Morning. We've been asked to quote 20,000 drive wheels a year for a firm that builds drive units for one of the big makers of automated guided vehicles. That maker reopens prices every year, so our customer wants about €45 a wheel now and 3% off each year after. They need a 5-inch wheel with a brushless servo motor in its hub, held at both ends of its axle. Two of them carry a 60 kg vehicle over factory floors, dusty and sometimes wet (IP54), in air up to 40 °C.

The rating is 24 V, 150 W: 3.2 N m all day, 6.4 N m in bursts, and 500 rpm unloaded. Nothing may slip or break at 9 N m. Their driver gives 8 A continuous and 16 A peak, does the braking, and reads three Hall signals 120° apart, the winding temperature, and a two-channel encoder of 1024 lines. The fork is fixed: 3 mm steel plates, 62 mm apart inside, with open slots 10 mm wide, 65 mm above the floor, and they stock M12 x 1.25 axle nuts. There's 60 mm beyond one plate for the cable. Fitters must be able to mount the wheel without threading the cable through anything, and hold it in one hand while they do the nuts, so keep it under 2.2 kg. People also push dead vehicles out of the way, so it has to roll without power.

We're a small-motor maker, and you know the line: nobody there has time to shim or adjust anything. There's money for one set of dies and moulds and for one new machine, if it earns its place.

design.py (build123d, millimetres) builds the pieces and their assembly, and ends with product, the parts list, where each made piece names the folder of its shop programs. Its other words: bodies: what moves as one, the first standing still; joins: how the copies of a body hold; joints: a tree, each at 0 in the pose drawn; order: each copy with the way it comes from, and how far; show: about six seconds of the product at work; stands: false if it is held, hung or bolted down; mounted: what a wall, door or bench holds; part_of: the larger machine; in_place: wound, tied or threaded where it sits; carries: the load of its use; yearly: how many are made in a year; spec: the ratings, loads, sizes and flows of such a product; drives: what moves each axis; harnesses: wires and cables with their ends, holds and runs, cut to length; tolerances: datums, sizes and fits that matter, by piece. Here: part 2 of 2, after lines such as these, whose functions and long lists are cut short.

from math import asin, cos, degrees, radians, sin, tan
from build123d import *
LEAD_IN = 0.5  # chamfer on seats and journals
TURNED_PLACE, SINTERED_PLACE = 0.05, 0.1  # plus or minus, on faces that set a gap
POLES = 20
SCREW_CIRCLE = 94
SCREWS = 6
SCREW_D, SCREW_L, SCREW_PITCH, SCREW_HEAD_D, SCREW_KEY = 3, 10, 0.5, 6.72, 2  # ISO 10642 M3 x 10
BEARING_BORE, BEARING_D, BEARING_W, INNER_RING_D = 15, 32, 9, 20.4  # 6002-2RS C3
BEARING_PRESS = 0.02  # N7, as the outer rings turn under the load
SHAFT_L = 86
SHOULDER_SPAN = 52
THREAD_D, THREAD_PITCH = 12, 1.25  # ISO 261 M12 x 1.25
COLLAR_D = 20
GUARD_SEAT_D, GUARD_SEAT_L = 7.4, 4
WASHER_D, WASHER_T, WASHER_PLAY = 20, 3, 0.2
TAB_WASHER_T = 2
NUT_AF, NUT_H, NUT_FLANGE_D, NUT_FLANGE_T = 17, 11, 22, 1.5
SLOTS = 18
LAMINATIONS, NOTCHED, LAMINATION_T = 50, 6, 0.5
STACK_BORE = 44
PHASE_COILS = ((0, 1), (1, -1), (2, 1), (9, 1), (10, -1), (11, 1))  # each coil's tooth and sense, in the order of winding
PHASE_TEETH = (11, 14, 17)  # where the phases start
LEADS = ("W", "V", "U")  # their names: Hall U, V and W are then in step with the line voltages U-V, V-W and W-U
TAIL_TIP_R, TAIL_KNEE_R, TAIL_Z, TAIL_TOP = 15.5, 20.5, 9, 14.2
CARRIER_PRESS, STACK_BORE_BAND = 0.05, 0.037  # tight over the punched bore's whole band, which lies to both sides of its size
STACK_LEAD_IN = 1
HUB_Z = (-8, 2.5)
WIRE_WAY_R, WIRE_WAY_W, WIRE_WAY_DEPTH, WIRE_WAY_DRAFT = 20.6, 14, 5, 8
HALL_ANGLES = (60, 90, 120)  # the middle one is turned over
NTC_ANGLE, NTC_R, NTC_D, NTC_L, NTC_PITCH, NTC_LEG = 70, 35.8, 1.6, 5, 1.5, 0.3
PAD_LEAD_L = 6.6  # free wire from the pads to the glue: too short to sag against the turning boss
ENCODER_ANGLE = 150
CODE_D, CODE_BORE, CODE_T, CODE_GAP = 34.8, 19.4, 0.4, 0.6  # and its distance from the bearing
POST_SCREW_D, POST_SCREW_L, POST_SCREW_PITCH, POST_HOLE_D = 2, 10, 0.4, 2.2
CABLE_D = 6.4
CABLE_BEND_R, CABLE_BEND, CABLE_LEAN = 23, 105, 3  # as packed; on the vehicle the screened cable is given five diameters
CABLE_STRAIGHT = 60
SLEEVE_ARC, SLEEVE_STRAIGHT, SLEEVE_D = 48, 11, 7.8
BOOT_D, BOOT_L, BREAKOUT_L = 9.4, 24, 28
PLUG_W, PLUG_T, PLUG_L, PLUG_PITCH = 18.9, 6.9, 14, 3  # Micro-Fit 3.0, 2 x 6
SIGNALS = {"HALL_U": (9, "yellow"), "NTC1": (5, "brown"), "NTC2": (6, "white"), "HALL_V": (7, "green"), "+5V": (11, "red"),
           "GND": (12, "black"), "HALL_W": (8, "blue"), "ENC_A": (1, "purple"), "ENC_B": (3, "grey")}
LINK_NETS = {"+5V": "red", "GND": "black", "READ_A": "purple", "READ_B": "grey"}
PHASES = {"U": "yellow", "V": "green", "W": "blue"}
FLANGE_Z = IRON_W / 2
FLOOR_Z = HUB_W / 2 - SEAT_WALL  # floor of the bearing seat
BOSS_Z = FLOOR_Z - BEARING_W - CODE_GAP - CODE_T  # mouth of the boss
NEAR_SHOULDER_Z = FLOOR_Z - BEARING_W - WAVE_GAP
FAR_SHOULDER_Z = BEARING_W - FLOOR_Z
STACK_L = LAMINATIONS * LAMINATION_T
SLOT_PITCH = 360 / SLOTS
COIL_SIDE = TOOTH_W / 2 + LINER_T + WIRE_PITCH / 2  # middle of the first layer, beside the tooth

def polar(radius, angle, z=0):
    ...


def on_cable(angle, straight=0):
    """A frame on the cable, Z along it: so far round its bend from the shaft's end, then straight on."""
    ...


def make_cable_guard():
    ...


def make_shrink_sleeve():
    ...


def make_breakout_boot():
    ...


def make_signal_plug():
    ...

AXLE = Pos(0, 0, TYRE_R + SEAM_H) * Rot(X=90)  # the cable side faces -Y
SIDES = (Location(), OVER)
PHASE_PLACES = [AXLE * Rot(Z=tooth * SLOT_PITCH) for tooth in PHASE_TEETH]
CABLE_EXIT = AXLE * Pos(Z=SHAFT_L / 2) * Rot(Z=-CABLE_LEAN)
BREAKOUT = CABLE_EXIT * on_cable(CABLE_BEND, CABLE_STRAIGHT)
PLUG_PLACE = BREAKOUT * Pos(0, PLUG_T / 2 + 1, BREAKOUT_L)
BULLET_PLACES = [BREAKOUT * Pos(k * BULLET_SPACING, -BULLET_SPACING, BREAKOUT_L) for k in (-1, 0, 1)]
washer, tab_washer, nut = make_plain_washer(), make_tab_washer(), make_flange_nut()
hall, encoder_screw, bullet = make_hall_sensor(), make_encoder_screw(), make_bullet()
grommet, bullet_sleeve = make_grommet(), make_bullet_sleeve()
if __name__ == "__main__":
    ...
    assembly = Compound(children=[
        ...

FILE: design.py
        *[AXLE * side * Pos(Z=SHOULDER_SPAN / 2 + WASHER_T) * tab_washer for side in SIDES],  # Tab washer
        *[AXLE * side * Pos(Z=SHOULDER_SPAN / 2 + WASHER_T + TAB_WASHER_T) * nut for side in SIDES],  # Flange nut
        CABLE_EXIT * make_cable_guard(),  # Cable guard-1
        CABLE_EXIT * make_shrink_sleeve(),  # Shrink sleeve-1
        BREAKOUT * Pos(Z=-BOOT_L) * make_breakout_boot(),  # Breakout boot-1
        PLUG_PLACE * make_signal_plug(),  # Signal plug-1
        *[place * bullet for place in BULLET_PLACES],  # Phase plug
        *[place * bullet_sleeve for place in BULLET_PLACES],  # Phase plug sleeve
    ])


def copies(name, count):
    return [f"{name}-{k + 1}" for k in range(count)]


def spot(frame, point=(0, 0, 0)):
    return [round(v, 3) for v in (frame * Pos(point)).position]


def way(frame, direction):
    return [round(v, 4) for v in (frame * Pos(direction)).position - frame.position]


def made(folder, material, finish, **more):
    return {"folder": folder, "material": material, "finish": finish, **more}


def bought(name, material, finish, grams, **more):
    return {"bought": name, "material": material, "finish": finish, "grams": grams, **more}


def put(names, side, travel=100):
    return {"put": names, "from": side, "travel": travel}


NEAR, FAR = [0, -1, 0], [0, 1, 0]  # the cable side and the other
STACK = ["End lamination-1"] + copies("Lamination", LAMINATIONS - NOTCHED - 1) + copies("Notched lamination", NOTCHED)
MAGNETS = copies("North magnet", POLES // 2) + copies("South magnet", POLES // 2)
HALL_SENSORS = [*copies("Hall sensor", 2), "Turned Hall sensor-1"]
COVER_SCREWS = copies("Cover screw", 2 * SCREWS)
WINDING, STAR_SLEEVES = copies("Phase winding", len(PHASES)), copies("Star sleeve", len(PHASES))
COIL_ON = {(first + tooth) % SLOTS: wire for first, wire in zip(PHASE_TEETH, WINDING) for tooth, _ in PHASE_COILS}
YELLOW_ZINC = "brass"

# Rails, both from the vehicle's servo driver, which also brakes the wheel and holds the stop circuit:
#   24 V, three phases, 8 A rated and 16 A peak: bullets, three 1 mm2 cores, phase windings, star link.
#   With sine currents, 3.2 N m at 400 rpm takes 6.5 A rms and 21 V, and 6.4 N m takes 13 A.
#   At 3.2 N m without a break, in 40 C air, the winding reaches 110 to 127 C. The driver cuts back when the thermistor reads 130 C,
#   the insulation's class; the 115 C reader, on nylon pillars and facing the cooler cover, then stands in air of 105 C.
#   5 V, 80 mA: plug pins 11 and 12, Hall board J1; on to the encoder board by J2 and the link.
# Inputs of the driver, all from the Hall board and inside the screen: Hall U, V, W, filtered; the thermistor; encoder A and B, buffered.
WIRE_AMPS = {"+5V": 0.08, "GND": 0.08}
SIGNAL_AMPS, PHASE_AMPS = 0.005, 8
TAILS = [place * Pos(TAIL_TIP_R, -COIL_SIDE, TAIL_Z) for place in PHASE_PLACES]
TAIL_WAYS = ((-0.2, 1, 0), (-1, 0.2, 0), (-0.6, -1, 0))
ALONG_CABLE = way(BREAKOUT, (0, 0, 1))
BEND_WAY = [spot(CABLE_EXIT * on_cable(CABLE_BEND * k / 6)) for k in range(1, 6)]
BEND_L = round(CABLE_BEND_R * radians(CABLE_BEND) + (GUARD_SEAT_L + SLEEVE_STRAIGHT) / 2, 1)


def wire_way(angle):
    """Glue keeps the fine wires against the stack's bore, clear of the turning boss."""
    return {"by": "glue", "on": STACK[-2], "at": spot(AXLE, polar(WIRE_WAY_R, angle, STACK_L / 2 - 1)), "along": NEAR}


MOTOR_CABLE = {
    "name": "Motor cable", "after": "Encoder screw-2",
    "ends": {
        "hall": {"board": "Hall board-1", "ref": "J1", "out": way(AXLE, polar(-0.5, HALL_ANGLES[1], -1))},
        **{f"coil {phase}": {"on": WINDING[k], "by": "solder", "at": spot(TAILS[k]), "out": way(TAILS[k], TAIL_WAYS[k])} for k, phase in enumerate(LEADS)},
        "inner": {"by": "strip", "at": spot(AXLE, (0, 0, FLOOR_Z)), "along": NEAR},
        "outer": {"by": "strip", "at": spot(BREAKOUT), "along": ALONG_CABLE},
        "drain": {"by": "splice", "at": spot(BREAKOUT, (0, PLUG_T / 3, BREAKOUT_L / 2)), "along": way(BREAKOUT, (0, PLUG_T, BREAKOUT_L))},
        "plug": {"drawn": "Signal plug-1", "by": "Micro-Fit 2x6", "at": spot(PLUG_PLACE), "out": way(BREAKOUT, (0, 0, -1)),
                 "row": way(BREAKOUT, (1, 0, 0)), "fitted_in_place": True, "after": "Signal plug-1"},
        **{f"bullet {phase}": {"drawn": f"Phase plug-{k + 1}", "by": "bullet", "at": spot(BULLET_PLACES[k]), "out": way(BREAKOUT, (0, 0, -1)), "after": "Signal plug-1"}
           for k, phase in enumerate(PHASES)},
    },
    "holds": {
        "sealant": {"by": "glue", "on": "Shaft-1", "at": spot(AXLE, (0, 0, SHAFT_L / 2 - 2 * GUARD_SEAT_L)), "along": NEAR},
        "guard": {"by": "Cable guard-1", "at": spot(CABLE_EXIT, (0, 0, -GUARD_SEAT_L / 2)), "along": NEAR, "after": "Cable guard-1"},
        "boot": {"by": "Breakout boot-1", "at": spot(BREAKOUT, (0, 0, -BOOT_L / 2)), "along": ALONG_CABLE, "after": "Breakout boot-1"},
        "wire way": wire_way(HALL_ANGLES[1]),
        "sleeve": {"by": "Shrink sleeve-1", "at": spot(CABLE_EXIT * on_cable(CABLE_BEND, SLEEVE_STRAIGHT / 2)), "along": ALONG_CABLE, "after": "Shrink sleeve-1"},
    },
    "runs": [
        ["inner", 12.3, "sealant", 1.5 * GUARD_SEAT_L, "guard", BEND_L, *BEND_WAY, "sleeve",
         CABLE_STRAIGHT - (BOOT_L + SLEEVE_STRAIGHT) / 2, "boot", BOOT_L / 2, "outer"],
        ["inner", 39, *(spot(AXLE, (0, y, z)) for y, z in ((1.6, 13), (4, 7.5), (11, 6.2), (17, 6.5))), "wire way", PAD_LEAD_L, "hall"],
        *[{"cover": "shrink", "via": ["inner", length, *(spot(AXLE, (x * (k - 1), y, z + 2 * (k % 2))) for x, y, z in ((1.8, -1.2, 14), (1, -4, 7), (1, -11, 6.5))), f"coil {phase}"]}
          for k, (phase, length) in enumerate(zip(LEADS, (40, 27, 41)))],
        ["outer", 15, "drain", 15, "plug"],
        *[["outer", length, f"bullet {phase}"] for phase, length in zip(PHASES, (31, 29, 31))],
    ],
    # a hybrid cable with a screen round its nine signal cores; the screen's drain wire is spliced to ground at the driver's end
    "cables": [{"kind": "3x1+9x0.08 screened flex cable", "d": CABLE_D, "from": "inner", "to": "outer",
                "cores": [*([phase, phase, phase, f"{colour} 1 mm2", PHASE_AMPS] for phase, colour in PHASES.items()),
                          *([net, net, net, f"{colour} 0.08 mm2", WIRE_AMPS.get(net, SIGNAL_AMPS)] for net, (_, colour) in SIGNALS.items()),
                          ["GND", "screen", "screen", "clear 0.08 mm2"]]}],
    # the wires are the cable's own cores beyond its jacket
    "wires": [
        *([phase, f"{end} {phase}.1", f"{strip}.{phase}", f"1 mm2 PTFE {colour}", PHASE_AMPS]
          for phase, colour in PHASES.items() for end, strip in (("coil", "inner"), ("bullet", "outer"))),
        *([net, end, f"{strip}.{net}", f"AWG28 PTFE {colour}", WIRE_AMPS.get(net, SIGNAL_AMPS)]
          for pad, (net, (pin, colour)) in enumerate(SIGNALS.items(), 1)
          for end, strip in ((f"hall.{pad}", "inner"), ("drain.1" if net == "GND" else f"plug.{pin}", "outer"))),
        ["GND", "drain.1", "outer.screen", "AWG28 PTFE clear"],
        ["GND", "drain.1", f"plug.{SIGNALS['GND'][0]}", "AWG28 PTFE black", WIRE_AMPS["GND"]],
    ],
}

ENCODER_LINK = {
    "name": "Encoder link", "after": "Encoder base-1",
    "ends": {"hall": {"board": "Hall board-1", "ref": "J2", "out": way(AXLE, polar(-0.5, ENCODER_ANGLE, -1)), "after": "Encoder screw-2"},
             "encoder": {"board": "Encoder board-1", "ref": "J1", "out": NEAR}},
    "holds": {"wire way": {**wire_way(ENCODER_ANGLE), "after": "Encoder screw-2"}},
    "runs": [["hall", PAD_LEAD_L, "wire way", 26, "encoder"]],
    "wires": [[net, f"hall.{pad}", f"encoder.{pad}", f"AWG28 PTFE {colour}", WIRE_AMPS.get(net, SIGNAL_AMPS)] for pad, (net, colour) in enumerate(LINK_NETS.items(), 1)],
}

product = {
    "name": "5-inch BLDC servo hub wheel, double shaft",
    "yearly": 20000,
    "part_of": "automated guided vehicle",
    "stands": False,
    "mounted": ["Shaft-1"],
    "pieces": {
        "Tyre": made("tyre", "rubber NR", "black rubber"),
        "Rim": made("rim", "aluminium 6061-T6", "aluminium"),
        "Back iron": made("back_iron", "mild steel S235", "zinc steel"),
        "Cover": made("cover", "aluminium A380", "black paint"),
        "Shaft": made("shaft", "alloy steel 42CrMo4", "blackened steel"),
        "Carrier": made("carrier", "sintered steel", "steel"),
        "End lamination": made("end_lamination", "electrical steel M400-50A", "steel"),
        "Lamination": made("lamination", "electrical steel M400-50A", "steel"),
        "Notched lamination": made("notched_lamination", "electrical steel M400-50A", "steel"),
        "End insulator": made("end_insulator", "PET", "#b9bd4a plastic"),
        "Slot liner": made("slot_liner", "PET", "#ece8d8 plastic", flexible=True),
        "Slot wedge": made("slot_wedge", "PET", "#b8b49a plastic"),
        # the wire is flexible while it is wound, and set hard by the varnish afterwards
        "Phase winding": made("phase_winding", "copper", "copper", flexible=True),
        "Star link": made("star_link", "copper", "copper"),
        "Board insulator": made("board_insulator", "PET", "#ece8d8 plastic"),
        "Hall board": made("hall_board", "FR4", "green plastic"),
        "Encoder board": made("encoder_board", "FR4", "green plastic"),
        "Encoder base": made("encoder_base", "PA6-GF30", "black plastic"),
        "Seal washer": made("seal_washer", "rubber NBR", "black rubber"),
        "Grommet": made("grommet", "silicone", "black rubber"),
        "Plain washer": made("plain_washer", "steel DC01", YELLOW_ZINC),
        "Tab washer": made("tab_washer", "steel DC01", YELLOW_ZINC),
        "North magnet": bought("NdFeB N42H arc magnet 27 x 12 x 2.5, north inside", "NdFeB", "nickel", 6.2),
        "South magnet": bought("NdFeB N42H arc magnet 27 x 12 x 2.5, south inside", "NdFeB", "nickel", 6.2),
        "Bearing inner ring": {"bought": "BEARING 6002"},
        "Bearing outer ring": {"bought": "BEARING 6002"},
        "Wave washer": bought("wave washer 15.4 x 20 x 0.25", "spring steel", "blackened steel", 0.25, flexible=True),
        "Circlip": bought("circlip DIN 471 18 x 1.2", "spring steel", "blackened steel", 1.1, flexible=True),
        "Cover screw": {"bought": f"ISO10642 M{SCREW_D}x{SCREW_L}", "finish": "zinc steel"},
        "Encoder screw": bought("wafer-head screw M2 x 10, head 4 x 0.8, with locking patch", "steel", "zinc steel", 0.28,
                                threads=[{"male": True, "d": POST_SCREW_D, "pitch": POST_SCREW_PITCH, "from": [0, 0, 0], "to": [0, 0, -POST_SCREW_L]}]),
        "Flange nut": bought("hub axle nut M12 x 1.25, 17 across flats, serrated flange 22", "steel", "zinc steel", 14,
                             threads=[{"male": False, "d": THREAD_D, "pitch": THREAD_PITCH, "from": [0, 0, 0], "to": [0, 0, NUT_H]}]),
        "Star sleeve": bought("braided glass-fibre sleeve 2 x 30, class F", "glass-fibre fabric", "#ece8d8 plastic", 0.1, flexible=True),
        "Hall sensor": bought("Hall latch SS41F, 5 V, legs formed backward", "epoxy", "black plastic", 0.1),
        "Turned Hall sensor": bought("Hall latch SS41F, 5 V, legs formed forward", "epoxy", "black plastic", 0.1),
        "Thermistor": bought("NTC thermistor 10 k, 1.6 mm epoxy bead", "epoxy", "#23408e plastic", 0.1),
        "Code ring": bought("reflective code ring, 1024 lines on R13", "stainless steel", "chrome", 1.7),
        "Cable guard": bought("spring cable guard 7.4 x 0.4, close wound", "stainless steel", "stainless steel", 1.3, flexible=True),
        "Shrink sleeve": bought("heat-shrink sleeve 10 mm, adhesive lined", "polyolefin", "black rubber", 0.4, flexible=True),
        "Breakout boot": bought("heat-shrink sleeve 12 x 24, adhesive lined", "polyolefin", "black rubber", 0.85, flexible=True),
        "Signal plug": bought("Micro-Fit 3.0 plug housing 2 x 6, with crimp contacts", "PA6", "black plastic", 2),
        "Phase plug": bought("insulated bullet plug 4 mm, 20 A", "brass", "brass", 1.5),
        "Phase plug sleeve": bought("insulated bullet plug 4 mm, 20 A", "PVC", "black plastic", 0.14),
    },
    "bodies": {
        "stator": ["Shaft-1"],
        "wheel": ["Tyre-1", "Rim-1", "Back iron-1", "Code ring-1", *copies("Cover", 2), *copies("Bearing outer ring", 2), *copies("Seal washer", 2), *MAGNETS, *COVER_SCREWS],
    },
    "joints": [{"name": "wheel", "type": "hinge", "on": "stator", "moves": "wheel", "at": spot(AXLE), "axis": FAR}],
    "drives": [{"joint": "wheel", "by": ["Lamination-25", "North magnet-1"], "rated": 3.2, "peak": 6.4, "speed": 3000, "brake": False}],
    # a bead of sealant closes each cover's joint, and the cover screws have locking patches; neither is drawn or listed
    "joins": [
        ["Carrier-1", "Shaft-1", "press"],
        ["Circlip-1", "Shaft-1", "snap"],
        *[[sheet, below, "press"] for below, sheet in zip(STACK, STACK[1:])],
        *[[sheet, "Carrier-1", "press"] for sheet in STACK[:-round(STACK_LEAD_IN / LAMINATION_T)]],
        ["End insulator-1", STACK[-1], "glue"],
        ["End insulator-2", STACK[0], "glue"],
        *[[film, STACK[0], "glue"] for film in copies("Slot liner", SLOTS)],
        *[[wire, f"Slot liner-{tooth + 1}", "glue"] for tooth, wire in COIL_ON.items()],
        *[[f"Slot wedge-{k + 1}", f"Slot liner-{k + 1}", "glue"] for k in range(SLOTS)],
        *[[wire, "Star link-1", "solder"] for wire in WINDING],
        *[[sleeve, "Star link-1", "glue"] for sleeve in STAR_SLEEVES],
        *[[sensor, STACK[-2], "glue"] for sensor in HALL_SENSORS],
        *[[part, "Hall board-1", "solder"] for part in HALL_SENSORS + ["Thermistor-1"]],
        ["Thermistor-1", COIL_ON[NTC_ANGLE // SLOT_PITCH], "glue"],
        *[["Board insulator-1", wire, "glue"] for wire in WINDING],
        ["Hall board-1", "Board insulator-1", "glue"],
        # the far bearing sets the encoder's gap: it slides up to its shoulder on the degreased journal, with retaining compound for 150 C
        ["Bearing inner ring-2", "Shaft-1", "glue"],
        ["Seal washer-1", "Cover-1", "press"],
        ["Seal washer-2", "Cover-2", "press"],
        *[[part, "Shaft-1", "glue"] for part in ["Cable guard-1", *copies("Grommet", 2)]],
        ["Shrink sleeve-1", "Cable guard-1", "glue"],
        ["Rim-1", "Back iron-1", "press"],
        ["Tyre-1", "Rim-1", "overmould"],
        *[[pole, "Back iron-1", "glue"] for pole in MAGNETS],
        # retaining compound also keeps the outer rings when the warm seats widen
        ["Bearing outer ring-1", "Cover-1", "press"],
        ["Bearing outer ring-2", "Cover-2", "press"],
        ["Code ring-1", "Cover-2", "glue"],
    ],
    "order": [
        {"put": ["Carrier-1"]},
        {"group": "pack", "steps": [{"put": STACK[:1]}, *[put([sheet], NEAR, 5) for sheet in STACK[1:]]]},  # in the die's last station
        put(["@pack"], NEAR, 40),
        put(["End insulator-1"], NEAR, 20),
        put(["End insulator-2"], FAR, 20),
        put(copies("Slot liner", SLOTS), NEAR, 40),
        *[{"put": [wire], "in_place": "wound"} for wire in WINDING],
        put(["Star link-1"], FAR, 20),
        *[{"put": [sleeve], "in_place": "threaded"} for sleeve in STAR_SLEEVES],
        put(copies("Slot wedge", SLOTS), NEAR, 40),
        {"group": "axle", "steps": [{"put": ["Shaft-1"]}, put(["Grommet-1"], [0, 0, -1], 15), put(["Grommet-2"], [0, 0, 1], 15)]},
        put(["@axle"], NEAR),
        put(["Circlip-1"], FAR, 50),
        put(HALL_SENSORS + ["Thermistor-1"], NEAR, 50),
        put(["Board insulator-1"], NEAR, 50),
        put(["Hall board-1"], NEAR, 50),
        put(["Encoder base-1"], FAR, 50),
        put(["Encoder board-1"], FAR, 50),
        put(copies("Encoder screw", 2), FAR, 50),
        {"group": "tyred rim", "steps": [{"put": ["Rim-1"]}, {"put": ["Tyre-1"], "in_place": "poured"}]},  # in the tyre's mould
        {"group": "rotor", "steps": [
            {"put": ["Cover-2"]},
            put(["Seal washer-2"], NEAR, 30),
            put(["Bearing inner ring-2", "Bearing outer ring-2"], NEAR, 30),
            put(["Code ring-1"], NEAR, 30),
            put(["Back iron-1"], NEAR, 30),
            put(COVER_SCREWS[SCREWS:], FAR, 30),
            put(MAGNETS, NEAR, 40),  # spaced by a comb until the glue has cured
            put(["@tyred rim"], NEAR, 50),  # down to the flat ring anvil that backs the far cover's flange
        ]},
        put(["@rotor"], FAR),
        put(["Wave washer-1"], NEAR, 40),
        {"group": "near cover", "steps": [{"put": ["Cover-1"]}, put(["Seal washer-1"], FAR, 30), put(["Bearing inner ring-1", "Bearing outer ring-1"], FAR, 30)]},
        put(["@near cover"], NEAR, 50),
        put(COVER_SCREWS[:SCREWS], NEAR, 50),
        *[put([f"{name}-{k + 1}"], side, 40) for k, side in enumerate((NEAR, FAR)) for name in ("Plain washer", "Tab washer", "Flange nut")],
        *[{"put": [tube], "in_place": "threaded"} for tube in ("Cable guard-1", "Shrink sleeve-1", "Breakout boot-1")],
        put(["Signal plug-1", *copies("Phase plug", 3), *copies("Phase plug sleeve", 3)], way(BREAKOUT, (0, 0, 1)), 30),
    ],
    "harnesses": [MOTOR_CABLE, ENCODER_LINK],
    # the press seats of stack and bearings, and the lengths that set the wave washer's and the reader's gaps
    "tolerances": {
        **{sheet: {"features": [{"at": [-STACK_BORE / 2, 0, LAMINATION_T / 2], "size": [-STACK_BORE_BAND, STACK_BORE_BAND]}]}
           for sheet in ("End lamination", "Lamination", "Notched lamination")},
        "Carrier": {"features": [{"at": [-(STACK_BORE + CARRIER_PRESS) / 2, 0, 0], "size": "js6"}, {"at": [COLLAR_D / 2, 0, HUB_Z[1]], "place": SINTERED_PLACE}]},
        "Cover": {"features": [{"at": [(BEARING_D - BEARING_PRESS) / 2, 0, FLOOR_Z - BEARING_W / 2], "size": "JS7"},  # on the drawn size, which makes 32 N7
                               *({"at": [r, 0, z], "place": TURNED_PLACE} for r, z in ((BEARING_D / 2 - LEAD_IN, FLOOR_Z), (CODE_D / 2 - LEAD_IN, BOSS_Z + CODE_T)))]},
        "Back iron": {"features": [{"at": [0, SCREW_CIRCLE / 2, -FLANGE_Z], "place": TURNED_PLACE}]},
        "Shaft": {"features": [{"at": [BEARING_BORE / 2 + LEAD_IN, 0, z], "place": TURNED_PLACE} for z in (NEAR_SHOULDER_Z, FAR_SHOULDER_Z)]},
    },
    "show": [
        {"move": {"wheel": 90}, "seconds": 1},
        {"move": {"wheel": -90}, "seconds": 1.5},
        {"move": {"wheel": 720}, "seconds": 3.5},
    ],
    "carries": [{"on": ["Tyre-1"], "newtons": 294, "way": [0, 0, 1]}],
    "spec": {
        "grams": 2000, "volts": 24, "watts": 150, "ip": 54,
        "mates": [["Shaft-1", "M12x1.25"]],
        "loads": [{"joint": "wheel", "newton_metres": 9}],
    },
}
